Our gift customers want a desk compass with a clock for a study, an office or a leaving present. It should look and feel like an old ship's instrument. The owner opens the case, reads the time, lets the needle settle and takes a bearing. Put away, both faces must be covered. It is used indoors on wooden desks at northern mid-latitudes, in ordinary room dust, and is picked up, turned over and fiddled with. It need not resist water.

It has to fit our present gift box. The owner sets the clock by hand and changes the cell without special tools, but a child must not get at the cell with bare fingers.

We are a small metal-goods workshop with milling, sheet cutting, soldering, turning, spinning, pressing, polishing and lacquering. Outside firms cast, mould, stamp, grind, heat-treat and print for us, and trade suppliers sell us glass, seals, fasteners and watchmakers' parts.

| Need | Target or limit |
|---|---|
| Yearly volume | 1,500 |
| Shut, with everything that sticks out | inside a 95 × 95 × 40 mm box |
| Mass | 300 g wanted, 400 g at most |
| Visible face, compass and clock | 60 mm across or more, each |
| Bearing | true to 2°, with the case open |
| Slope of desk on which the needle still swings free | 5° |
| Opening | 8 N at most; stays shut when turned over |
| Open | stands by itself; must not tip over, even when let fall open |
| Handling force on whatever opens and on the clock's setting control | 30 N |
| Cell life | 2 years or more |
| Dust | none visible on either face |
| Works cost | 40 euros at most |

The designer's answer:

**Two faces in one small box**

Two 60 mm faces side by side need 120 mm, and the box gives 95. A clock in the middle of the compass would put a stepping motor and its magnet under the needle. So I put one face in each half of a hinged case: the compass in the base, the clock in the lid, looking inward. Shutting the case covers both, and opening it lifts the clock's magnet away from the needle.

The height limit settles the clock. An AA cell is 14.5 mm thick. Even with the case at 40 mm there is only 15.8 mm behind the dial's plate, and the cell with two 1 mm housing walls wants 16.5 mm. It would also weigh down the lid. I take a bought quartz watch movement, 18.2 × 15.3 × 3.15 mm, with a 6.8 mm silver oxide cell. It comes cheaply with hands and stem, which suits the cost aim better than a mechanical one. The case is 14 mm of base and 21 mm of lid, 35 mm shut.

**Keeping the open case on its feet**

A hinge that holds at any angle must carry the nearly shut lid: 168 g, 1.65 N, at 40 mm, or 66 N·mm. On a 2 mm pin with friction of 0.2 that takes about 330 N of clamping, which would soon wear. I let the pin run free and stop the lid past its point of balance. It balances at about 76° and stops at 90°, where the heels of the two hinge leaves meet. Its weight then holds it there with 1.65 N × 10 mm = 16 N·mm.

Now the lid hangs behind the base. The other 182 g, centred about 1 mm toward the hinge, hold the case down about its rear edge with 1.79 N × 36.7 mm = 66 N·mm. The lid's centre of mass, 13.5 mm behind that edge, takes back 22, which leaves 44 N·mm. I estimate that tipping takes 9.1 mJ, and the lid falling on to its stop brings 2.0 mJ. On a desk sloping 5° down to the rear the fall brings 3.7 mJ against 5.7 mJ to tip the case. A stop at 96° would hold the lid harder, with 23 N·mm, but on that slope the fall would bring 6 mJ against 4 mJ, and the case might go over.

The base wants weight too. Its floor is 2 mm brass, 71 g. At 1 mm the margin drops to 30 N·mm, and on the same slope tipping takes only about 2.3 mJ, less than the fall. At 4 mm the case would weigh 421 g, over the limit. The lid is kept light: the plate behind the dial is 0.8 mm aluminium, 8 g where brass would be 26 g, and the movement's holder is plastic.

Brass suits the case: it leaves the needle alone, solders, darkens well and is heavy. Steel is out. Die-cast zinc needs tools that 1,500 a year hardly repay. Both rings are turned from tube, not bar. A solid blank of 78 × 15 mm weighs about 610 g, for a base ring of some 80 g.

**Shutting without a magnet**

A magnetic catch would pull the needle. Instead a lip on the base, 75.8 mm across and 1 mm high, nests in a 76 mm recess in the lid. The hinge sets the lid 0.14 mm rearward, so it rubs the front of the lip by 0.04 mm. The leaves' faces are dressed until the lid opens at 3 to 5 N. Turned over, the lid pulls with only 66 / 80 = 0.83 N at its rim. A 4 mm stud soldered to the lid's wall gives the thumb a hold.

The leaves are milled brass, each held by two M2 screws in 2.4 mm holes, so that the rims can be set flat before tightening. The pin is 2 mm phosphor bronze, peened into the lid's two knuckles and running in the base's.

**A needle that neither sticks nor falls off**

The needle is 64 mm of hard steel strip, 0.4 mm thick, laser-cut, blackened and magnetised. Its tips end just inside a ring of 360 engraved ticks. It hangs from a brass cap with a bought glass jewel, on a hardened stainless pin with a polished ball point of R0.1. The jewel's 80° vee ends in an R0.2 cup, and the pin's 40° cone stays clear of the vee. The pin is magnetic, but it stands on the needle's axis.

The needle's upper face is 2.5 mm below the point, so weight keeps it level. Its hole lies 0.1 mm toward north: 0.8 g × 0.1 mm gives 0.8 µN·m against the dip of the field, and stoning the low tip does the rest. Between cap and glass there is 0.6 mm, while 3.1 mm of pin stands inside the cap. Turned over, the cap meets the glass long before it leaves the pin.

**Glass, dust and getting back inside**

Each 72.5 × 1.5 mm glass lies on a silicone O-ring squeezed from 1 to 0.8 mm, under a brass ring. A threaded ring 1.3 mm high would have barely two turns at 0.5 mm pitch. I press it in plain, 0.06 to 0.14 mm over its mouth, down to a shoulder which sets the squeeze. I estimate a grip of 220 N or more against 140 N from the O-ring, still to be tested. A chamfer under its inner edge takes a blade for removal.

The clock goes in from behind. Dial and plate lie against a flange in the lid ring, the moulded ABS holder lies behind them, and a screwed back cover clamps the stack. The cover is spun from 1.5 mm brass sheet and threaded M70 × 0.5, with a coin slot. A set screw at nine o'clock keys the holder. Its tip lies behind the plate's edge and keeps dial and movement in while the cover is off; the holder itself can then lift out. The crown runs in the wall at three o'clock, on a bought stem extension. ABS repays its mould because the part is a plain tray, open along one axis.

Card and dial are 0.5 mm card, laser-engraved 0.3 mm deep. Numerals and ornament are left to print.

**Order of assembly**

Solder the floor and the stud, then finish the brass. Rivet the hinge, screw it to the empty halves and fit the lip while there is no glass to harm. Glue in the card, rivet the post and bond the pin. Glaze the lid. Build the clock on its plate, load it from behind and turn in the key screw. Click in the crown with its stem, then fit cell and cover. Balance the needle, hang it, and glaze the base last.

**Check against the brief**

The model that follows still lacks the lock for the back cover called for under cell life, and it can't be released until that is in.

- Box: met. The case is 83.5 mm front to back over the hinge, 81.7 mm across with the crown pulled out, and 35 mm high.
- Mass: the limit is met at about 350 g; the 300 g wanted is missed, since the open case needs a heavy base. I ask the buyer whether 350 g will do.
- Faces: met, 69 mm for the compass and 68 mm for the clock.
- Bearing: to be tested. The ticks are 1° apart and I estimate 0.4° of friction error, but the movement's steel and magnet stand nearby in the open lid.
- Slope: met; the needle clears card and glass to 7°.
- Opening and staying shut: to be tested, since the grip is set by hand and may wear. The front of the case lifts off the desk at about 1.7 N, before the lid lets go, so the other hand must hold the base.
- Standing open: met by the figures above, on a level desk and on one sloping 5° down to the rear, with the fall to be tested. A backward push of about 0.5 N at the top of the open lid still tips the case on a level desk. That stays open until the buyer says whether it is steady enough; if not, the base must be heavier or reach further back.
- Handling force: to be tested. With the base held, 30 N pushing back the open lid's edge acts 90 mm above the lower end of the base's leaf, which is 2.7 N·m. The leaf's screws resist it over 3.4 mm, about 400 N each or 190 MPa, which is high for small brass screws. Stronger bronze screws, or a leaf that reaches further below them, must give more in hand. On the pulled crown, 30 N at its end puts about 230 MPa in its pipe. Free-cutting brass yields at about 125 to 310 MPa, depending on its temper, so hard-drawn rod must be specified or the pipe made thicker. Whether the movement's catch holds the stem against a straight pull of 30 N isn't shown; its maker has to say.
- Cell life: to be tested, estimated at three years at 1 µA. A coin opens the cover, but keeping a child's bare fingers from the cell is missed: a hand round the 70 mm dome has more leverage than the coin that tightened it. A captive screw, turned with an ordinary small screwdriver, must lock the cover. Its place has to be worked out, since the wall round the cover's thread is only 0.8 to 2.2 mm thick, and the cover doesn't always come to rest at the same angle.
- Dust: to be tested. The glasses are sealed, the crown's hole is not.
- Cost: not costed. Parts, outside work, the holder's mould and our own hours must be priced against the 40 euros before release. Tube stock, the spun cover, plain pressed rings and the bought movement serve it.

Some trade-offs remain. The lid does not stay at angles in between, and below 76° it falls shut. There is no needle lifter, so the point takes small knocks when the case is carried. Whether the bearing stays within 2° after them is to be tested, and if it doesn't, a lifter must go in. The minute hand ends 10.6 mm short of its track, so the exact minute is judged by eye. The track should move in to the hand's tip, unless the buyer prefers the wide one; I ask him which he wants.

design.py (build123d, millimetres) builds the pieces and their assembly, and ends with product, the parts list, where each made piece names the folder of its shop programs. Its other words: bodies: what moves as one, the first standing still; joins: how the copies of a body hold; joints: a tree, each at 0 in the pose drawn; holds_by: the pair that keeps a setting, or hand, or load; stops: copies that meet at the end of a range; order: each copy with the way it comes from, and how far; show: about six seconds of the product at work; yearly: how many are made in a year; spec: the ratings, loads, sizes and flows of such a product; tolerances: datums, sizes and fits that matter, by piece.

FILE: design.py
from math import acos, cos, degrees, radians, sin, sqrt, tan

from build123d import *


# Both case rings: z runs from the rim into the ring, and the hinge is at +y.
CASE_D, BAND_H, BODY_D, WINDOW_D, EDGE, LEAD = 78, 4.3, 76, 69, 0.3, 0.2
BASE_H, SHUT_H = 14, 35  # height when shut
LIP_D, LIP_H, LIP_LEAD, RECESS_D, RECESS_H = 75.8, 1, (0.1, 0.3), 76, 1.1  # the base's lip nests in the lid's recess
LIP_GRIP = 0.04  # the lid rubs the front of the lip by so much, and stays shut; the leaves' faces are dressed until 3 to 5 N at the rim opens it
MOUTH_D, RETAINER_H, RETAINER_BEVEL = 74, 1.3, (1.2, 0.6)
RETAINER_PRESS, RETAINER_LEAD = 0.09, 0.4
RETAINER_BAND = [0, 0.05]  # never under size: in its H7 mouth, the ring's grip alone holds the glass against the O-ring
GLASS_D, GLASS_T, GLASS_BORE = 72.5, 1.5, 73
SEAL_BORE, SEAL_CORD, SEAL_GAP = 70, 1, 0.8  # O-ring 70 x 1, squeezed a fifth; it cushions the glass, the case is not watertight
SEAL_SEAT_D, SEAL_SEAT_H = 72, 0.6  # it centres the O-ring and stays clear of the glass
LEDGE = RETAINER_H + GLASS_T + SEAL_GAP  # below the face of the retaining ring
LID_SET = (RECESS_D - LIP_D) / 2 + LIP_GRIP  # the shut lid lies this far toward the hinge

# Base and compass
FLOOR_D, FLOOR_T, SOLDER_GAP = 73, 2, 0.3  # the floor is the open lid's counterweight
CARD_D, CARD_T, LINE_W, LINE_DEPTH = 68.6, 0.5, 0.15, 0.3
DEGREE_R, FIVE_R, TEN_R, TEN_CIRCLES = (32.4, 34.1), 31.6, (28.6, 29.8), (28, 28.6)
ROSE_R, ROSE_IN_R, POINT = 22, 12, 360 / 32
MAIN_POINT, HALF_POINT = (7, 2 * POINT), (ROSE_IN_R, POINT)  # radius and half angle at the foot of a point
NORTH_FOOT, NORTH_WAIST, NORTH_TIP, NORTH_W = 23, 25.3, 27.6, 3.6
POST_COLLAR, POST_SHANK, POST_HEAD, FLOOR_HOLE, CARD_HOLE = 4.5, 3, 4.2, 3.1, 4.8
POST_FOOT, POST_D, POST_H = (6.5, 0.6), 2.6, 3.5
PIN_D, PIN_SUNK, PIN_TIP_R, PIN_TAPER = 1, 2.5, 0.1, 20  # a polished ball point on a cone of this half angle
PIN_SOCKET = 1.05  # too small to ream, so the pin is set with retaining compound
NEEDLE_T, NEEDLE_Z, NEEDLE_HUB_R, NEEDLE_ROOT, NEEDLE_HEADING = 0.4, 6.8, 4, 30, -8
NEEDLE_WAIST, NEEDLE_WIDE, NEEDLE_FLANK, NEEDLE_TIP = (7, 1.7), (16.5, 3.7), (24, 1.4), (32, 0.5)  # distance, half width
NEEDLE_HOLE, DIP_OFFSET = 4.5, 0.1  # the hole lies this far toward north, so that the south arm balances the dip of the field
NORTH_INDEX = (12, 19)
CAP_D, CAP_H, CAP_FLANGE, CAP_GROOVE, CAP_WALL_H, CAP_TOP_D = 6, 3.4, (5.6, 0.6), (5, 0.5), 2, 3.8
CAP_SPIGOT_END, CAP_HEAD, CAP_BORE, CAP_EYE, CAP_LIP = 4.3, (5.2, 0.25), 3.25, 2.8, 0.3
JEWEL_D, JEWEL_H, JEWEL_VEE, JEWEL_MOUTH, JEWEL_CUP_R = 3.2, 2.3, 80, 3, 0.2  # a steep vee with a round bottom, which the point can't wedge in
JEWEL_BOSS = (2.7, 2.3)
CARD_Z = FLOOR_T + CARD_T
CAP_Z = NEEDLE_Z + NEEDLE_T
JEWEL_Z = CAP_Z + CAP_H - CAP_LIP - JEWEL_H
JEWEL_DEPTH = JEWEL_MOUTH / 2 / tan(radians(JEWEL_VEE / 2)) - JEWEL_CUP_R / sin(radians(JEWEL_VEE / 2)) + JEWEL_CUP_R
PIN_Z = CARD_Z + POST_H - PIN_SUNK
PIN_L = round(JEWEL_Z + JEWEL_DEPTH - PIN_Z, 2)

# Hinge: a leaf's origin lies on the pin's axis. All of it is brass or bronze, which leaves the needle alone.
HINGE_Y, HINGE_W, KNUCKLE_R, MIDDLE_W, SIDE_PLAY, OPEN = 41.2, 15, 2, 6, 0.05, 90
HEEL_Y, HEEL_L = 3.3, 4  # the open lid is past centre, and its weight holds the heels face to face
SEAT_Y, SEAT_W, SEAT_L, LEAF_L, LEAF_T, LEAF_SUNK, WEB_T, GAP_L = 37.6, 15.2, 10, 9.5, 3, 1.2, 1, 2.3
NOTCH_R = 1  # the lid's rim is cut away for its leaf
HINGE_PIN_D, HINGE_EYE, HINGE_PIN_HEAD = 2, 2.03, 2.6  # drawn wire in reamed, greased eyes
SCREW_D, SCREW_PITCH, SCREW_L, SCREW_X, SCREW_Z = 2, 0.4, 6, 4.3, 6.1
SCREW_CLEAR = 2.4  # lets the leaves be set so that the rims shut flat
SCREW_HEAD, SCREW_CROSS = (4, 1.6), (2, 0.5, 1)  # ISO 7045 pan head
GAP_CORNER = 0.75  # round corners in the gaps between knuckles
BASE_FACE, HEEL_SLOPE = SEAT_Y - HINGE_Y, tan(radians(OPEN / 2))
LID_FACE = BASE_FACE + LID_SET

# Lid: the clock goes in from behind, and the cover clamps it against the flange round the dial.
SHOULDER_Z, SHOULDER_R, DIAL_WINDOW, DIAL_SEAT = 7, 10.5, 68, 7.4  # the dial lies a little deeper, to clear the hinge screws
BACK_Z, BACK_BORE, BACK_THREAD, BACK_PITCH, BACK_THREAD_L = 13.4, 69.5, 70, 0.5, 2.8
COVER_T, COVER_D, COVER_SKIRT, COVER_CORNER, COVER_FLAT_R = 1.5, 70.4, 1.2, 4.5, 9  # as spun
COIN_FLOOR = 0.9  # metal left under the coin slot, so that a coin can't dent it through
COIN_SLOT = (16, 2.5, COVER_T - COIN_FLOOR)
STUD_D, STUD_H, STUD_Z, STUD_ANGLE = 4, 1.8, 2.5, 19
STUD_SPIGOT, STUD_SOCKET = (1.4, 0.9), (1.5, 1)
KEY_L, KEY_TIP_R, KEY_SOCKET = 4, 33.2, (0.9, 1.5)

# Clock: z = 0 is the back of the dial plate, +z looks at the reader, twelve is at +y.
TRACK_R, DIAL_CIRCLE_R, HOUR_MARK, DIAL_HOLE = (23.2, 24.4), 15, 1, 2
DIAL_D, PLATE_T = 69.2, 0.8
MOVEMENT_D, MOVEMENT_W, MOVEMENT_H = 18.2, 15.3, 3.15  # 6 3/4 x 8 ligne calibre
CELL_D, CELL_H, CELL_Y, CELL_CLIP = 6.8, 2.6, 4.9, (2, 0.4, 0.15)  # SR626SW and the movement's clip over its edge
STEM_D, STEM_PITCH, STEM_Z, STEM_X, STEM_PULL = 0.9, 0.225, 1.5, (3, 12), 0.5  # tap 10 watch stem
EXTENSION_D, EXTENSION_SLEEVE, EXTENSION_TAPPED = 1.4, 4, 3  # the stem is screwed home in its sleeve
SHAFT_FOOT, SHAFT_PLAY = 0.5, 0.04
HOUR_FIT, MINUTE_FIT, SECOND_FIT = 1.2, 0.7, 0.17  # standard hand fits
HAND_PRESS, COLLET_WALL, COLLET_L = 0.01, 0.12, 0.35  # the drawn collet under a hand's hub
HAND_T, HOUR_Z, MINUTE_Z, SECOND_Z = 0.13, 1.65, 2.25, 2.75
HOUR_HAND = dict(hub=2.8, fit=HOUR_FIT, reach=8.6, width=0.7, loop_at=6.3, loop=(2.1, 1.1))
MINUTE_HAND = dict(hub=2.3, fit=MINUTE_FIT, reach=12.6, width=0.6, loop_at=8.6, loop=(1.9, 1.0))
SECOND_HAND = dict(hub=1.4, reach=11, tail=2.7, width=0.3, thick=0.12)
SECOND_TUBE = (0.4, 0.9)
HAND_TIP_W, TIME = 0.3, (2 * 60 + 28) * 60 + 14  # seconds past twelve
HOLDER_D, HOLDER_FLANGE_H, HOLDER_T, HOLDER_RIB, HOLDER_DRAFT, HOLDER_PLAY = 66.8, 2.4, 1.2, 0.95, 1, 0.1
HOLDER_WINDOW, HOLDER_SLOT = 8.4, 2.1
CROWN_D, CROWN_L, CROWN_GAP, CROWN_FLUTES, FLUTE_R, FLUTE_DEPTH = 5, 3.8, 0.4, 18, 0.75, 0.15
CROWN_HOLE, CROWN_PIPE, CROWN_PIPE_L = 2, 1.95, 3.2
CROWN_SOCKET = (0.95, 4)  # bonded over the stem's thread with retaining compound, since no tap is this fine
FLUTE_AT = CROWN_D / 2 - FLUTE_DEPTH + FLUTE_R
CROWN_X = BODY_D / 2 + CROWN_GAP
EXTENSION_X = STEM_X[1] - EXTENSION_TAPPED
EXTENSION_L = CROWN_X - CROWN_PIPE_L + CROWN_SOCKET[1] - EXTENSION_X  # trimmed to leave the crown's gap when it bottoms in the crown
CLOCK_Z = DIAL_SEAT + CARD_T + PLATE_T
KEY_Z, COVER_Z = CLOCK_Z + HOLDER_FLANGE_H / 2, CLOCK_Z + HOLDER_FLANGE_H
COVER_H = SHUT_H - BASE_H - COVER_Z

UP = (Align.CENTER, Align.CENTER, Align.MIN)
DOWN = (Align.CENTER, Align.CENTER, Align.MAX)
OUTWARD = (Align.MIN, Align.CENTER)


def polar(r, angle):
    return r * cos(radians(angle)), r * sin(radians(angle))


def rivet_tail(r, head):
    """The length of shank that fills a 90 degree countersink."""
    return round((head - r) * (head**2 + head * r - 2 * r**2) / (3 * r**2), 2)


def glazing(top, window):
    """Seats for the retaining ring, whose face lies at top, and for the glass and its O-ring."""
    shoulder, ledge = top + RETAINER_H, top + LEDGE
    return [(MOUTH_D / 2, shoulder), (GLASS_BORE / 2, shoulder), (GLASS_BORE / 2, ledge - SEAL_SEAT_H),
            (SEAL_SEAT_D / 2, ledge - SEAL_SEAT_H), (SEAL_SEAT_D / 2, ledge), (window / 2, ledge)]


# Half sections, as (radius, z)
BAND = [(CASE_D / 2 - EDGE, 0), (CASE_D / 2, EDGE), (CASE_D / 2, BAND_H - EDGE), (CASE_D / 2 - EDGE, BAND_H), (BODY_D / 2, BAND_H)]
LIP = [(LIP_D / 2 - LIP_LEAD[0], -LIP_H), (LIP_D / 2, LIP_LEAD[1] - LIP_H), (LIP_D / 2, 0)]
BASE_MOUTH = [(MOUTH_D / 2 + LEAD, -LIP_H), (MOUTH_D / 2, LEAD - LIP_H), *glazing(0, WINDOW_D)]
LID_MOUTH = [(RECESS_D / 2 + LEAD, 0), (RECESS_D / 2, LEAD), (RECESS_D / 2, RECESS_H), (MOUTH_D / 2 + LEAD, RECESS_H), (MOUTH_D / 2, RECESS_H + LEAD),
             *glazing(RECESS_H, DIAL_WINDOW)]
SHOULDER_END = (BODY_D / 2 - SHOULDER_R + sqrt(SHOULDER_R**2 - (BACK_Z - SHOULDER_Z) ** 2), BACK_Z)
PIN_TIP = (PIN_TIP_R * cos(radians(PIN_TAPER)), PIN_L - PIN_TIP_R * (1 - sin(radians(PIN_TAPER))))
PIN_SHANK_L = PIN_TIP[1] - (PIN_D / 2 - PIN_TIP[0]) / tan(radians(PIN_TAPER))
STUD_WAY = (*polar(1, STUD_ANGLE - 90), 0)
STUD_PLACE = Plane((*polar(CASE_D / 2, STUD_ANGLE - 90), STUD_Z), z_dir=STUD_WAY).location
DOME_RUN, DOME_RISE = COVER_D / 2 - COVER_CORNER - COVER_FLAT_R, COVER_H - COVER_SKIRT - COVER_CORNER
DOME_R = COVER_CORNER + (DOME_RUN**2 + DOME_RISE**2) / (2 * DOME_RISE)
DOME_SWEEP = degrees(acos(1 - DOME_RISE / (DOME_R - COVER_CORNER)))


def turned(points):
    with BuildPart() as part:
        with BuildSketch(Plane.XZ):
            Polygon(*points, align=None)
        revolve(axis=Axis.Z)
    return part.part


def hinge_seat():
    """What both rings lose at the hinge: a flat for the leaf, and two tapped holes."""
    with BuildPart() as seat:
        with BuildSketch(Plane.XZ.offset(-SEAT_Y)):
            Rectangle(SEAT_W, 2 * SEAT_L)
        extrude(amount=-LEAF_T)
        with BuildSketch(Plane.XZ.offset(-SEAT_Y)):
            with Locations((-SCREW_X, SCREW_Z), (SCREW_X, SCREW_Z)):
                Circle(SCREW_D / 2)
        extrude(amount=SCREW_L)
    return seat.part


def make_base_ring():
    rebate_r, rebate_z = (FLOOR_D + SOLDER_GAP) / 2, BASE_H - FLOOR_T
    seat = hinge_seat()
    with BuildPart() as ring:
        with BuildSketch(Plane.XZ):
            Polygon(*LIP, *BAND, (BODY_D / 2, BASE_H - EDGE), (BODY_D / 2 - EDGE, BASE_H), (rebate_r, BASE_H), (rebate_r, rebate_z),
                    (WINDOW_D / 2, rebate_z), *BASE_MOUTH[::-1], align=None)
        revolve(axis=Axis.Z)
        add(seat, mode=Mode.SUBTRACT)
    return ring.part


def make_lid_ring():
    thread_end, seat = BACK_Z - BACK_THREAD_L, hinge_seat()
    with BuildPart() as ring:
        with BuildSketch(Plane.XZ):
            with BuildLine():
                Polyline(SHOULDER_END, (BACK_THREAD / 2 + LEAD, BACK_Z), (BACK_THREAD / 2, BACK_Z - LEAD), (BACK_THREAD / 2, thread_end),
                         (BACK_BORE / 2, thread_end), (BACK_BORE / 2, DIAL_SEAT), (DIAL_WINDOW / 2, DIAL_SEAT), *LID_MOUTH[::-1], *BAND, (BODY_D / 2, SHOULDER_Z))
                TangentArc((BODY_D / 2, SHOULDER_Z), SHOULDER_END, tangent=(0, 1))
            make_face()
        revolve(axis=Axis.Z)
        add(seat, mode=Mode.SUBTRACT)
        with BuildSketch(Plane.XZ):
            RectangleRounded(SEAT_W, 2 * RECESS_H, NOTCH_R)
        extrude(amount=-CASE_D, mode=Mode.SUBTRACT)
        with Locations(Plane((CASE_D / 2, 0, CLOCK_Z + STEM_Z), z_dir=(1, 0, 0))):
            Hole(CROWN_HOLE / 2, CASE_D / 4)
        with Locations(Plane((-CASE_D / 2, 0, KEY_Z), z_dir=(-1, 0, 0))):
            Hole(SCREW_D / 2, CASE_D / 4)
        with Locations(STUD_PLACE):
            Hole(STUD_SOCKET[0] / 2, STUD_SOCKET[1])
    return ring.part


def make_retaining_ring():
    """Pressed down to the shoulder in the mouth of either ring, which sets the O-ring's squeeze. A blade under its inner chamfer lifts it out."""
    r, window = (MOUTH_D + RETAINER_PRESS) / 2, WINDOW_D / 2
    return turned([(window + EDGE, RETAINER_H), (window, RETAINER_H - EDGE), (window, RETAINER_BEVEL[1]), (window + RETAINER_BEVEL[0], 0),
                   (r - LEAD, 0), (r, LEAD), (r, RETAINER_H - RETAINER_LEAD), (r - LEAD, RETAINER_H)])


def make_back_cover():
    """A spun dome whose threaded skirt sinks into the lid and bears on the holder; a coin undoes it for the cell, but so can a bare hand until it has its lock"""
    r = BACK_THREAD / 2
    with BuildPart() as cover:
        with BuildSketch(Plane.XZ):
            for inset, mode in ((0, Mode.ADD), (COVER_T, Mode.SUBTRACT)):
                with BuildLine():
                    flat = Line((0, COVER_H - inset), (COVER_FLAT_R, COVER_H - inset))
                    dome = JernArc(flat @ 1, (1, 0), DOME_R - inset, -DOME_SWEEP)
                    corner = JernArc(dome @ 1, dome % 1, COVER_CORNER - inset, DOME_SWEEP - 90)
                    Polyline(corner @ 1, (COVER_D / 2 - inset, 0), (0, 0), flat @ 0)
                make_face(mode=mode)
            Polygon((r - EDGE, 0), (COVER_D, 0), (COVER_D, COVER_H), (r, COVER_H), (r, EDGE), align=None, mode=Mode.SUBTRACT)
        revolve(axis=Axis.Z)
        with BuildSketch(Plane.XY.offset(COVER_H)):
            SlotOverall(COIN_SLOT[0], COIN_SLOT[1])
        extrude(amount=-COIN_SLOT[2], mode=Mode.SUBTRACT)
    return cover.part


def make_floor():
    with BuildPart() as floor:
        Cylinder(FLOOR_D / 2, FLOOR_T, align=UP)
        with Locations(Plane.XY.reverse()):
            CounterSinkHole(FLOOR_HOLE / 2, POST_HEAD / 2, counter_sink_angle=90)
    return floor.part


def tick(radii, angle):
    return [polar(r, angle) for r in radii]


def wedge(foot, half_angle, tip, angle):
    return [polar(foot, angle - half_angle), polar(tip, angle), polar(foot, angle + half_angle)]


# Engraving: the circles, then each scale as (how many times round, the lines of one sector)
CARD_CIRCLES = (DEGREE_R[0], *TEN_CIRCLES, ROSE_R, ROSE_IN_R)
CARD_SCALES = {
    "degrees": (36, [tick(TEN_R, 0), *[tick((DEGREE_R[0] if a % 5 else FIVE_R, DEGREE_R[1]), a) for a in range(10)]]),
    "points": (8, [wedge(*MAIN_POINT, ROSE_R, 0), wedge(*HALF_POINT, ROSE_R, 2 * POINT), *[tick((ROSE_IN_R, ROSE_R), k * POINT) for k in (1, 3)]]),
    "north mark": (1, [[(0, NORTH_FOOT), (NORTH_W / 2, NORTH_WAIST), (0, NORTH_TIP), (-NORTH_W / 2, NORTH_WAIST), (0, NORTH_FOOT)]]),
}
DIAL_CIRCLES = (*TRACK_R, DIAL_CIRCLE_R)
DIAL_SCALES = {"hours and minutes": (12, [wedge(TRACK_R[1], HOUR_MARK, TRACK_R[0], 0), *[tick(TRACK_R, 6 * k) for k in range(5)]])}


def engraved_card(d, hole, circles, scales):
    with BuildPart() as card:
        Cylinder(d / 2, CARD_T, align=UP)
        Hole(hole / 2)
        with BuildSketch(Plane.XY.offset(CARD_T)):
            for r in sorted(circles, reverse=True):
                Circle(r + LINE_W / 2)
                Circle(r - LINE_W / 2, mode=Mode.SUBTRACT)
            for count, lines in scales.values():
                strokes = [(Vector(a), Vector(b)) for line in lines for a, b in zip(line, line[1:])]
                with PolarLocations(0, count):
                    add([Plane((a + b) / 2, x_dir=b - a) * Face.make_rect((b - a).length, LINE_W) for a, b in strokes])
        extrude(amount=-LINE_DEPTH, mode=Mode.SUBTRACT)
    return card.part


def make_compass_card():
    return engraved_card(CARD_D, CARD_HOLE, CARD_CIRCLES, CARD_SCALES)


def make_clock_dial():
    return engraved_card(DIAL_D, DIAL_HOLE, DIAL_CIRCLES, DIAL_SCALES)


def make_dial_plate():
    """Backs the paper dial and carries the movement"""
    with BuildPart() as plate:
        Cylinder(DIAL_D / 2, PLATE_T, align=UP)
        Hole(DIAL_HOLE / 2)
    return plate.part


def make_pivot_post(riveted=True):
    """Its foot holds the card down; its shank is riveted flush into the floor"""
    r, head = POST_SHANK / 2, POST_HEAD / 2
    with BuildPart() as post:
        Cylinder(POST_FOOT[0] / 2, POST_FOOT[1], align=UP)
        Cylinder(POST_D / 2, POST_H, align=UP)
        Cylinder(POST_COLLAR / 2, CARD_T, align=DOWN)
        Cylinder(r, CARD_Z + (0 if riveted else rivet_tail(r, head)), align=DOWN)
        if riveted:
            with Locations((0, 0, -CARD_Z)):
                Cone(head, r, head - r, align=UP)
        with Locations((0, 0, POST_H)):
            Hole(PIN_SOCKET / 2, PIN_SUNK)
    return post.part


def make_pivot_pin():
    """The point is too fine for the wheel: it is turned, hardened and then polished"""
    with BuildPart() as pin:
        with BuildSketch(Plane.XZ):
            with BuildLine():
                Polyline((0, PIN_L), (0, 0), (PIN_D / 2, 0), (PIN_D / 2, PIN_SHANK_L), PIN_TIP)
                TangentArc((0, PIN_L), PIN_TIP, tangent=(1, 0))
            make_face()
        revolve(axis=Axis.Z)
    return pin.part


def make_needle():
    """Strip that is sold hard. On its cap it is magnetised, north at -x, and then stoned at the low tip until it hangs level."""
    root = polar(NEEDLE_HUB_R, NEEDLE_ROOT)
    with BuildPart() as needle:
        with BuildSketch():
            with BuildLine():
                RadiusArc((0, NEEDLE_HUB_R), root, NEEDLE_HUB_R)
                ThreePointArc(root, NEEDLE_WAIST, NEEDLE_WIDE)
                ThreePointArc(NEEDLE_WIDE, NEEDLE_FLANK, NEEDLE_TIP)
                Line(NEEDLE_TIP, (NEEDLE_TIP[0], 0))
                mirror(about=Plane.XZ)
                mirror(about=Plane.YZ)
            make_face()
            with Locations((-DIP_OFFSET, 0)):
                Circle(NEEDLE_HOLE / 2, mode=Mode.SUBTRACT)
        extrude(amount=NEEDLE_T)
        with BuildSketch(Plane.XY.offset(NEEDLE_T)):
            with Locations((-NORTH_INDEX[1], 0)):
                Rectangle(NORTH_INDEX[1] - NORTH_INDEX[0], LINE_W, align=OUTWARD)
        extrude(amount=-LINE_DEPTH, mode=Mode.SUBTRACT)
    return needle.part

def make_needle_cap(staked=True):
    """The tapered spigot centres the needle, and is staked over under it"""
    head_d, head_h = CAP_HEAD
    wall = ((NEEDLE_HOLE + CAP_SPIGOT_END) / 2) ** 2 - CAP_BORE**2
    spigot_l = round((NEEDLE_T * (NEEDLE_HOLE**2 - CAP_BORE**2) + head_h * (head_d**2 - CAP_BORE**2)) / wall, 2)
    groove_top = CAP_FLANGE[1] + CAP_GROOVE[1]
    with BuildPart() as cap:
        with BuildSketch(Plane.XZ):
            Polygon((CAP_BORE / 2, 0), (CAP_FLANGE[0] / 2, 0), (CAP_FLANGE[0] / 2, CAP_FLANGE[1]), (CAP_GROOVE[0] / 2, CAP_FLANGE[1]),
                    (CAP_GROOVE[0] / 2, groove_top), (CAP_D / 2, groove_top), (CAP_D / 2, CAP_WALL_H), (CAP_TOP_D / 2, CAP_H),
                    (CAP_EYE / 2, CAP_H), (CAP_EYE / 2, CAP_H - CAP_LIP), (CAP_BORE / 2, CAP_H - CAP_LIP), align=None)
        revolve(axis=Axis.Z)
        if staked:
            Cylinder(NEEDLE_HOLE / 2, NEEDLE_T, align=DOWN)
            with Locations((0, 0, -NEEDLE_T)):
                Cylinder(head_d / 2, head_h, align=DOWN)
        else:
            Cone(CAP_SPIGOT_END / 2, NEEDLE_HOLE / 2, spigot_l, align=DOWN)
        Cylinder(CAP_BORE / 2, CAP_H, align=DOWN, mode=Mode.SUBTRACT)
    return cap.part


def make_jewel():
    top = JEWEL_H + CAP_LIP
    with BuildPart() as jewel:
        with BuildSketch(Plane.XZ):
            with BuildLine():
                cup = JernArc((0, JEWEL_DEPTH), (1, 0), JEWEL_CUP_R, JEWEL_VEE / 2 - 90)
                Polyline(cup @ 1, (JEWEL_MOUTH / 2, 0), (JEWEL_D / 2, 0), (JEWEL_D / 2, JEWEL_H),
                         (JEWEL_BOSS[0] / 2, JEWEL_H), (JEWEL_BOSS[1] / 2, top), (0, top), cup @ 0)
            make_face()
        revolve(axis=Axis.Z)
    return jewel.part


def leaf(face, gaps, head=None):
    """face: where it lies on its ring. gaps: (from, to) along the pin, where the other leaf's knuckles lie. head: countersinks for the pin's ends."""
    with BuildPart() as part:
        with BuildSketch(Plane.YZ):
            Circle(KNUCKLE_R)
            Polygon((face, LEAF_SUNK), (-KNUCKLE_R, LEAF_SUNK), (-KNUCKLE_R, 0), (KNUCKLE_R, 0), (KNUCKLE_R, KNUCKLE_R * HEEL_SLOPE),
                    (HEEL_Y, HEEL_Y * HEEL_SLOPE), (HEEL_Y, HEEL_L), (face + LEAF_T, HEEL_L), (face + LEAF_T, LEAF_L), (face, LEAF_L), align=None)
            Circle(HINGE_EYE / 2, mode=Mode.SUBTRACT)
        extrude(amount=HINGE_W / 2, both=True)
        with BuildSketch(Plane.XY.offset(GAP_L)):
            for start, end in gaps:
                with Locations((start, face + WEB_T)):
                    RectangleRounded(end - start, 3 * KNUCKLE_R, GAP_CORNER, align=Align.MIN)
        extrude(amount=-LEAF_L, mode=Mode.SUBTRACT)
        with BuildSketch(Plane.XZ):
            with Locations((-SCREW_X, SCREW_Z), (SCREW_X, SCREW_Z)):
                Circle(SCREW_CLEAR / 2)
        extrude(amount=-face, mode=Mode.SUBTRACT)
        if head:
            with Locations(*[Plane((side * HINGE_W / 2, 0, 0), z_dir=(side, 0, 0)) for side in (-1, 1)]):
                CounterSinkHole(HINGE_EYE / 2, head / 2, HINGE_W / 2, counter_sink_angle=90)
    return part.part


BASE_GAPS = [(-HINGE_W, -MIDDLE_W / 2), (MIDDLE_W / 2, HINGE_W)]
LID_GAPS = [(-MIDDLE_W / 2 - SIDE_PLAY, MIDDLE_W / 2 + SIDE_PLAY)]


def make_base_leaf():
    return leaf(BASE_FACE, BASE_GAPS)


def make_lid_leaf():
    return leaf(LID_FACE, LID_GAPS, HINGE_PIN_HEAD)


def make_hinge_pin(riveted=True):
    """Peened flush into the lid's two knuckles; it runs free in the base's"""
    r, head = HINGE_PIN_D / 2, HINGE_PIN_HEAD / 2
    with BuildPart() as pin:
        Cylinder(r, HINGE_W + (0 if riveted else 2 * rivet_tail(r, head)))
        if riveted:
            with Locations((0, 0, -HINGE_W / 2), Location((0, 0, HINGE_W / 2), (180, 0, 0))):
                Cone(head, r, head - r, align=UP)
    return pin.part


def make_thumb_stud():
    with BuildPart() as stud:
        Cylinder(STUD_D / 2, STUD_H, align=UP)
        chamfer(stud.edges().sort_by(Axis.Z)[-1], EDGE)
        Cylinder(STUD_SPIGOT[0] / 2, STUD_SPIGOT[1], align=DOWN)
    return stud.part


def make_crown():
    with BuildPart() as crown:
        Cylinder(CROWN_D / 2, CROWN_L, align=UP)
        chamfer(crown.edges().sort_by(Axis.Z)[-1], EDGE)
        with BuildSketch():
            with PolarLocations(FLUTE_AT, CROWN_FLUTES):
                Circle(FLUTE_R)
        extrude(amount=CROWN_L, mode=Mode.SUBTRACT)
        Cylinder(CROWN_PIPE / 2, CROWN_PIPE_L, align=DOWN)
        with Locations((0, 0, -CROWN_PIPE_L)):
            Cylinder(CROWN_SOCKET[0] / 2, CROWN_SOCKET[1], align=UP, mode=Mode.SUBTRACT)
    return crown.part


def looped_hand(hub, fit, reach, width, loop_at, loop):
    """Bought with the movement: stamped foil with a drawn collet, which keeps it square on its pipe."""
    with BuildPart() as hand:
        with BuildSketch():
            Circle(hub / 2)
            Rectangle(loop_at, width, align=OUTWARD)
            Rectangle(reach, HAND_TIP_W, align=OUTWARD)
            with Locations((loop_at, 0)):
                Circle(loop[0] / 2)
                Circle(loop[1] / 2, mode=Mode.SUBTRACT)
        extrude(amount=HAND_T)
        Cylinder(fit / 2 + COLLET_WALL, COLLET_L, align=DOWN)
        Hole((fit - HAND_PRESS) / 2)
    return hand.part


def make_hour_hand():
    return looped_hand(**HOUR_HAND)


def make_minute_hand():
    return looped_hand(**MINUTE_HAND)


def make_seconds_hand():
    """Bought, with its tube: the stepper bears 0.07 micronewton metres of unbalance, which takes foil this thin."""
    with BuildPart() as hand:
        with BuildSketch():
            Circle(SECOND_HAND["hub"] / 2)
            with Locations((-SECOND_HAND["tail"], 0)):
                Rectangle(SECOND_HAND["tail"] + SECOND_HAND["reach"], SECOND_HAND["width"], align=OUTWARD)
        extrude(amount=SECOND_HAND["thick"])
        Cylinder(SECOND_TUBE[0] / 2, SECOND_TUBE[1], align=DOWN)
        Cylinder(SECOND_FIT / 2, SECOND_TUBE[1], align=DOWN, mode=Mode.SUBTRACT)
    return hand.part


def calibre(grown=0):
    """The movement's outline: a circle with flats at three and nine."""
    with BuildSketch() as outline:
        Circle(MOVEMENT_D / 2 + grown)
        Rectangle(MOVEMENT_W + 2 * grown, CASE_D, mode=Mode.INTERSECT)
    return outline.sketch


def make_holder():
    """A moulded tray. Its flange fits the lid's bore and is clamped by the cover; its pocket keys the movement and holds it by four corners,
    and leaves the cell and the stem's release open"""
    r, inner, outer = HOLDER_D / 2, calibre(HOLDER_PLAY), calibre(HOLDER_PLAY + HOLDER_T)
    floor, parting = Plane.XY.offset(-MOVEMENT_H), Plane.XY.offset(-HOLDER_FLANGE_H)
    with BuildPart() as holder:
        with BuildSketch(parting):
            Circle(r)
        extrude(amount=HOLDER_FLANGE_H - MOVEMENT_H - HOLDER_T, taper=HOLDER_DRAFT)
        Cylinder(DIAL_D / 2, HOLDER_FLANGE_H, align=DOWN)
        fillet(holder.edges().filter_by(GeomType.CIRCLE).group_by(Axis.Z)[1].sort_by(SortBy.RADIUS)[0], LEAD)
        with BuildSketch() as bays:
            Circle(r - HOLDER_T)
            add(outer, mode=Mode.SUBTRACT)
            with PolarLocations(0, 4, 45):
                Rectangle(r, HOLDER_RIB, align=OUTWARD, mode=Mode.SUBTRACT)
            fillet(bays.vertices(), HOLDER_RIB)
        extrude(amount=-MOVEMENT_H, taper=HOLDER_DRAFT, mode=Mode.SUBTRACT)
        fillet(holder.edges().filter_by_position(Axis.Z, -MOVEMENT_H - EDGE, EDGE - MOVEMENT_H), EDGE)
        with BuildSketch(floor):
            add(inner)
        extrude(amount=MOVEMENT_H, taper=-HOLDER_DRAFT, mode=Mode.SUBTRACT)
        with BuildSketch(parting):
            Rectangle(DIAL_D, HOLDER_SLOT, align=OUTWARD)
            with PolarLocations(KEY_TIP_R, 1, 180):
                Rectangle(KEY_L, HOLDER_SLOT, align=OUTWARD)
        extrude(amount=HOLDER_FLANGE_H, mode=Mode.SUBTRACT)
        with BuildSketch(floor):
            with PolarLocations(0, 2, angular_range=180):
                Rectangle(HOLDER_D, HOLDER_WINDOW)
            add(inner, mode=Mode.INTERSECT)
        extrude(amount=-HOLDER_T, mode=Mode.SUBTRACT)
    return holder.part


def make_movement():
    """Bought. Its stepper drives the seconds pin, the minute pipe at 1:60 and the hour pipe at 1:720; the pulled stem sets them."""
    outline = calibre()
    with BuildPart() as movement:
        extrude(outline, -MOVEMENT_H)
        Cylinder((HOUR_FIT + SHAFT_PLAY) / 2, SHAFT_FOOT, align=DOWN, mode=Mode.SUBTRACT)
        with Locations((0, CELL_Y, -MOVEMENT_H)):
            Cylinder(CELL_D / 2 + SHAFT_PLAY, CELL_H + CELL_CLIP[2], align=UP, mode=Mode.SUBTRACT)
        with Locations((0, CELL_Y - CELL_D / 2, -MOVEMENT_H)):
            Box(CELL_CLIP[0], 2 * CELL_CLIP[1], CELL_CLIP[2], align=UP)
        with Locations(Plane((STEM_X[0], 0, -STEM_Z), z_dir=(1, 0, 0))):
            Cylinder((STEM_D + SHAFT_PLAY) / 2, MOVEMENT_W, align=UP, mode=Mode.SUBTRACT)
    return movement.part


def tube(d, bore, start, end):
    return turned([(bore / 2, start), (d / 2, start), (d / 2, end), (bore / 2, end)])


def make_seconds_pin():
    shoulder = SECOND_Z - SECOND_TUBE[1]
    return turned([(0, -SHAFT_FOOT), (SECOND_TUBE[0] / 2, -SHAFT_FOOT), (SECOND_TUBE[0] / 2, shoulder), (SECOND_FIT / 2, shoulder), (SECOND_FIT / 2, MINUTE_Z + HAND_T), (0, MINUTE_Z + HAND_T)])


def make_stem_extension():
    return turned([(STEM_D / 2, 0), (EXTENSION_D / 2, 0), (EXTENSION_D / 2, EXTENSION_SLEEVE), (STEM_D / 2, EXTENSION_SLEEVE), (STEM_D / 2, EXTENSION_L),
                   (0, EXTENSION_L), (0, EXTENSION_TAPPED), (STEM_D / 2, EXTENSION_TAPPED)])


def make_screw():
    with BuildPart() as screw:
        Cylinder(SCREW_HEAD[0] / 2, SCREW_HEAD[1], align=UP)
        fillet(screw.edges().sort_by(Axis.Z)[-1], SCREW_HEAD[1] / 2)
        Cylinder(SCREW_D / 2, SCREW_L, align=DOWN)
        with Locations((0, 0, SCREW_HEAD[1])), PolarLocations(0, 2, angular_range=180):
            Box(*SCREW_CROSS, align=DOWN, mode=Mode.SUBTRACT)
    return screw.part


def make_key_screw():
    with BuildPart() as screw:
        Cylinder(SCREW_D / 2, KEY_L, align=DOWN)
        with BuildSketch():
            RegularPolygon(KEY_SOCKET[0] / 2, 6, major_radius=False)
        extrude(amount=-KEY_SOCKET[1], mode=Mode.SUBTRACT)
    return screw.part


BASE = Location((0, 0, BASE_H), (0, 180, 0))
HINGE = Location((0, HINGE_Y, BASE_H), (-OPEN, 0, 0))
LID = HINGE * Location((0, LID_SET - HINGE_Y, 0))
CLOCK = LID * Location((0, 0, CLOCK_Z), (180, 0, 0))
STEM = CLOCK * Location((0, 0, -STEM_Z), (0, 90, 0))

if __name__ == "__main__":
    retainer, glass, seal, screw = make_retaining_ring(), tube(GLASS_D, 0, 0, GLASS_T), Torus((SEAL_BORE + SEAL_CORD) / 2, SEAL_CORD / 2), make_screw()
    mouths = (BASE, LID * Location((0, 0, RECESS_H)))
    assembly = Compound(children=[
        BASE * make_base_ring(),  # Base ring-1
        Location((0, 0, 0)) * make_floor(),  # Floor-1
        Location((0, 0, FLOOR_T)) * make_compass_card(),  # Compass card-1
        Location((0, 0, CARD_Z)) * make_pivot_post(),  # Pivot post-1
        Location((0, 0, PIN_Z)) * make_pivot_pin(),  # Pivot pin-1
        Location((0, 0, NEEDLE_Z), (0, 0, NEEDLE_HEADING)) * Location((DIP_OFFSET, 0, 0)) * make_needle(),  # Needle-1
        Location((0, 0, CAP_Z)) * make_needle_cap(),  # Needle cap-1
        Location((0, 0, JEWEL_Z)) * make_jewel(),  # Jewel-1
        *[mouth * Location((0, 0, LEDGE - SEAL_GAP / 2)) * seal for mouth in mouths],  # O-ring
        *[mouth * Location((0, 0, RETAINER_H)) * glass for mouth in mouths],  # Glass
        *[mouth * retainer for mouth in mouths],  # Retaining ring
        BASE * Location((0, HINGE_Y, 0)) * make_base_leaf(),  # Base leaf-1
        HINGE * make_lid_leaf(),  # Lid leaf-1
        HINGE * Location((0, 0, 0), (0, 90, 0)) * make_hinge_pin(),  # Hinge pin-1
        *[half * Location((x, SEAT_Y + LEAF_T, SCREW_Z), (-90, 0, 0)) * screw for half in (BASE, LID) for x in (-SCREW_X, SCREW_X)],  # Screw
        LID * make_lid_ring(),  # Lid ring-1
        LID * Location((0, 0, COVER_Z)) * make_back_cover(),  # Back cover-1
        LID * STUD_PLACE * make_thumb_stud(),  # Thumb stud-1
        LID * Location((-KEY_TIP_R - KEY_L, 0, KEY_Z), (0, -90, 0)) * make_key_screw(),  # Key screw-1
        CLOCK * make_holder(),  # Holder-1
        CLOCK * make_dial_plate(),  # Dial plate-1
        CLOCK * Location((0, 0, PLATE_T)) * make_clock_dial(),  # Clock dial-1
        CLOCK * make_movement(),  # Movement-1
        CLOCK * tube(HOUR_FIT, MINUTE_FIT + SHAFT_PLAY, -SHAFT_FOOT, HOUR_Z + HAND_T),  # Hour pipe-1
        CLOCK * tube(MINUTE_FIT, SECOND_TUBE[0] + SHAFT_PLAY, -SHAFT_FOOT, MINUTE_Z + HAND_T),  # Minute pipe-1
        CLOCK * make_seconds_pin(),  # Seconds pin-1
        CLOCK * Location((0, CELL_Y, CELL_CLIP[2] - MOVEMENT_H)) * tube(CELL_D, 0, 0, CELL_H),  # Cell-1
        CLOCK * Location((0, 0, HOUR_Z), (0, 0, 90 - TIME / 120)) * make_hour_hand(),  # Hour hand-1
        CLOCK * Location((0, 0, MINUTE_Z), (0, 0, 90 - TIME / 10)) * make_minute_hand(),  # Minute hand-1
        CLOCK * Location((0, 0, SECOND_Z), (0, 0, 90 - TIME * 6)) * make_seconds_hand(),  # Seconds hand-1
        STEM * tube(STEM_D, 0, *STEM_X),  # Stem-1
        STEM * Location((0, 0, EXTENSION_X)) * make_stem_extension(),  # Stem extension-1
        STEM * Location((0, 0, CROWN_X)) * make_crown(),  # Crown-1
    ])


def way(place, *direction):
    return [round(v, 5) for v in (place * Location(direction)).position - place.position]


def made(name, material, finish="#8a5f2c antique brass", **more):
    return {name: {"folder": name.lower().replace(" ", "_"), "material": material, "finish": finish, **more}}


def thread(male, d, pitch, start, end):
    return {"male": male, "d": d, "pitch": pitch, "from": [0, 0, start], "to": [0, 0, end]}


def put(*copies, by=(0, 0, 1), travel=20):
    return {"put": list(copies), "from": list(by), "travel": travel}


QUARTZ = {"bought": "quartz watch movement 6 3/4 x 8 ligne, 1.55 V, three high hand shafts", "finish": "steel", "material": "stainless steel 304"}
FRONT, BACK, THREE = way(CLOCK, 0, 0, 1), way(CLOCK, 0, 0, -1), way(CLOCK, 1, 0, 0)

product = {
    "name": "Brass desk compass with a clock in the lid",
    "yearly": 1500,
    "pieces": {
        **made("Base ring", "brass C360"),
        **made("Lid ring", "brass C360", threads=[thread(False, BACK_THREAD, BACK_PITCH, BACK_Z, BACK_Z - BACK_THREAD_L)]),
        **made("Retaining ring", "brass C360", "#94712a antique brass"),
        **made("Back cover", "brass C260", threads=[thread(True, BACK_THREAD, BACK_PITCH, 0, BACK_Z - COVER_Z)]),
        **made("Floor", "brass C260"),
        **made("Compass card", "card", "#dc9c58 card"),
        **made("Clock dial", "card", "#f8a468 card"),
        **made("Dial plate", "aluminium 5052-H32", "aluminium"),
        **made("Pivot post", "brass C260", "#1e1814 blackened brass", set=True),
        **made("Pivot pin", "stainless steel 420", "stainless steel"),
        **made("Needle", "spring steel", "#1e1814 blackened steel"),
        **made("Needle cap", "brass C260", "brass", set=True),
        **made("Base leaf", "brass C360", "#b08c3a brass"),
        **made("Lid leaf", "brass C360", "#b08c3a brass"),
        **made("Hinge pin", "phosphor bronze", "#b08c3a bronze", set=True),
        **made("Thumb stud", "brass C360", "#4a3420 antique brass"),
        **made("Crown", "brass C360"),
        **made("Holder", "ABS", "white plastic"),
        "Hour hand": {"bought": f"watch hour hand {HOUR_HAND['reach']} mm, Breguet pattern, fit {HOUR_FIT}", "finish": "black paint", "material": "brass C260"},
        "Minute hand": {"bought": f"watch minute hand {MINUTE_HAND['reach']} mm, Breguet pattern, fit {MINUTE_FIT}", "finish": "black paint", "material": "brass C260"},
        "Seconds hand": {"bought": "watch seconds hand 11 mm, fit 0.17", "finish": "black paint", "material": "aluminium 5052-H32"},
        "Glass": {"bought": f"flat mineral glass {GLASS_D} x {GLASS_T}", "finish": "clear", "material": "glass", "grams": 15.5},
        "Jewel": {"bought": f"glass vee jewel {JEWEL_D} mm, {JEWEL_VEE} degrees, cup radius {JEWEL_CUP_R}", "finish": "#1f7a45 plastic", "material": "glass", "grams": 0.04},  # green glass
        "O-ring": {"bought": f"ORING {SEAL_BORE}x{SEAL_CORD}", "material": "silicone", "finish": "clear"},
        "Screw": {"bought": f"ISO7045 M{SCREW_D}x{SCREW_L}", "finish": "#b08c3a brass", "material": "brass C260"},
        "Key screw": {"bought": f"ISO4026 M{SCREW_D}x{KEY_L}", "finish": "#b08c3a brass", "material": "brass C360"},
        "Movement": {**QUARTZ, "grams": 1.5},
        "Hour pipe": QUARTZ,
        "Minute pipe": QUARTZ,
        "Seconds pin": QUARTZ,
        "Stem": {**QUARTZ, "threads": [thread(True, STEM_D, STEM_PITCH, STEM_X[1], MOVEMENT_W / 2 + 0.5)]},
        "Stem extension": {"bought": "watch stem extension, tap 10 (0.9 mm)", "finish": "steel", "material": "stainless steel 304",
                           "threads": [thread(False, STEM_D, STEM_PITCH, 0, EXTENSION_TAPPED)]},
        "Cell": {"bought": "silver oxide button cell SR626SW 1.55 V", "finish": "steel", "grams": 0.4},
    },
    "bodies": {
        "base": ["Base ring-1"],
        "needle": ["Needle-1", "Needle cap-1", "Jewel-1"],
        "lid": ["Lid ring-1", "Lid leaf-1", "Hinge pin-1", "Screw-3", "Screw-4", "O-ring-2", "Glass-2", "Retaining ring-2", "Back cover-1",
                "Thumb stud-1", "Key screw-1", "Holder-1", "Dial plate-1", "Clock dial-1", "Movement-1", "Cell-1"],
        "hours": ["Hour pipe-1", "Hour hand-1"],
        "minutes": ["Minute pipe-1", "Minute hand-1"],
        "seconds": ["Seconds pin-1", "Seconds hand-1"],
        "crown": ["Stem-1", "Stem extension-1", "Crown-1"],
    },
    "joins": [
        ["Floor-1", "Base ring-1", "solder"],  # soft solder
        ["Compass card-1", "Floor-1", "glue"],
        ["Pivot post-1", "Floor-1", "stake"],
        ["Pivot pin-1", "Pivot post-1", "glue"],
        ["Needle cap-1", "Needle-1", "stake"],
        ["Jewel-1", "Needle cap-1", "glue"],
        ["Retaining ring-1", "Base ring-1", "press"],
        ["Retaining ring-2", "Lid ring-1", "press"],
        ["Hinge pin-1", "Lid leaf-1", "stake"],
        ["Thumb stud-1", "Lid ring-1", "solder"],
        ["Clock dial-1", "Dial plate-1", "glue"],
        ["Movement-1", "Dial plate-1", "glue"],  # adhesive dial pads, which peel off for repair
        ["Cell-1", "Movement-1", "snap"],  # the movement's own contact clip
        ["Crown-1", "Stem extension-1", "glue"],
        ["Hour hand-1", "Hour pipe-1", "press"],
        ["Minute hand-1", "Minute pipe-1", "press"],
        ["Seconds hand-1", "Seconds pin-1", "press"],
    ],

    "joints": [
        {"name": "lid", "type": "hinge", "on": "base", "moves": "lid", "at": [0, HINGE_Y, BASE_H], "axis": [1, 0, 0], "range": [0, OPEN],
         "holds_by": ["Lid ring-1", "Base ring-1"]},
        {"name": "needle", "type": "hinge", "on": "base", "moves": "needle", "at": [0, 0, PIN_Z + PIN_L], "axis": [0, 0, 1], "holds_by": "load"},
        *[{"name": hand, "type": "hinge", "on": "lid", "moves": hand, "at": CLOCK.position, "axis": BACK} for hand in ("hours", "minutes", "seconds")],
        {"name": "crown", "type": "turn-slide", "on": "lid", "moves": "crown", "at": STEM.position, "axis": THREE, "range": [0, STEM_PULL],
         "holds_by": ["Stem-1", "Movement-1"]},
    ],
    "stops": [{"joint": "lid", "at": 0, "between": ["Lid leaf-1", "Base leaf-1"]}, {"joint": "lid", "at": OPEN, "between": ["Lid ring-1", "Base ring-1"]}],
    "order": [
        # The empty case is hinged, and its lip fitted, before anything goes under glass.
        put("Base ring-1"),
        put("Floor-1", by=(0, 0, -1)),
        {"group": "lid", "steps": [
            put("Lid ring-1"),
            put("Thumb stud-1", by=way(LID, *STUD_WAY)),
            {"group": "hinge", "steps": [put("Lid leaf-1"), put("Base leaf-1", by=(0, 0, -1)), put("Hinge pin-1", by=(1, 0, 0))]},
            put("@hinge", by=way(LID, 0, 1, 0)),
            put("Screw-3", "Screw-4", by=way(LID, 0, 1, 0))]},
        put("@lid", by=(0, 1, 0)),
        put("Screw-1", "Screw-2", by=(0, 1, 0)),
        put("Compass card-1"),
        put("Pivot post-1"),
        put("Pivot pin-1"),
        *[put(copy, by=FRONT) for copy in ("O-ring-2", "Glass-2", "Retaining ring-2")],
        {"group": "clock", "steps": [
            put("Movement-1", "Hour pipe-1", "Minute pipe-1", "Seconds pin-1"),
            *[put(copy, by=FRONT) for copy in ("Dial plate-1", "Clock dial-1", "Hour hand-1", "Minute hand-1", "Seconds hand-1")],
            put("Holder-1", by=BACK)]},
        put("@clock", by=BACK),
        put("Key screw-1", by=way(CLOCK, -1, 0, 0)),
        # Stem, extension and crown are made up tight in a pin vice, then clicked into the cased movement through the wall.
        {"group": "crown", "steps": [put("Stem-1"), put("Stem extension-1", by=THREE), put("Crown-1", by=THREE)]},
        put("@crown", by=THREE, travel=40),
        put("Cell-1", by=BACK),
        put("Back cover-1", by=BACK),
        {"group": "needle", "steps": [put("Needle cap-1"), put("Jewel-1", by=(0, 0, -1)), put("Needle-1", by=(0, 0, -1))]},
        put("@needle"),
        put("O-ring-1"),
        put("Glass-1"),
        put("Retaining ring-1"),
    ],
    "show": [
        {"move": {"lid": OPEN}, "seconds": 1},
        {"move": {"lid": 0}, "seconds": 1},
        {"move": {"needle": -120}, "seconds": 0.8},
        {"move": {"needle": -65}, "seconds": 0.6},
        {"move": {"needle": -82}, "seconds": 0.5},
        {"move": {"crown.slide": STEM_PULL}, "seconds": 0.3},
        {"move": {"crown.turn": 720, "minutes": 360, "hours": 360 / 12}, "seconds": 1.5},
        {"move": {"crown.slide": 0}, "seconds": 0.3},
        {"move": {"seconds": 90, "minutes": 360 + 90 / 60, "hours": 360 / 12 + 90 / 720}, "seconds": 1.5, "steady": True},
    ],
    "tolerances": {"Retaining ring": {"features": [{"at": [(MOUTH_D + RETAINER_PRESS) / 2, 0, RETAINER_H / 2], "size": RETAINER_BAND}]}},
    "spec": {"volts": 1.55, "grams": 300,
             "loads": [{"joint": "lid", "newtons": 30}, {"on": "Crown-1", "newtons": 30, "way": FRONT}, {"on": "Thumb stud-1", "newtons": 30, "way": BACK}]},
}
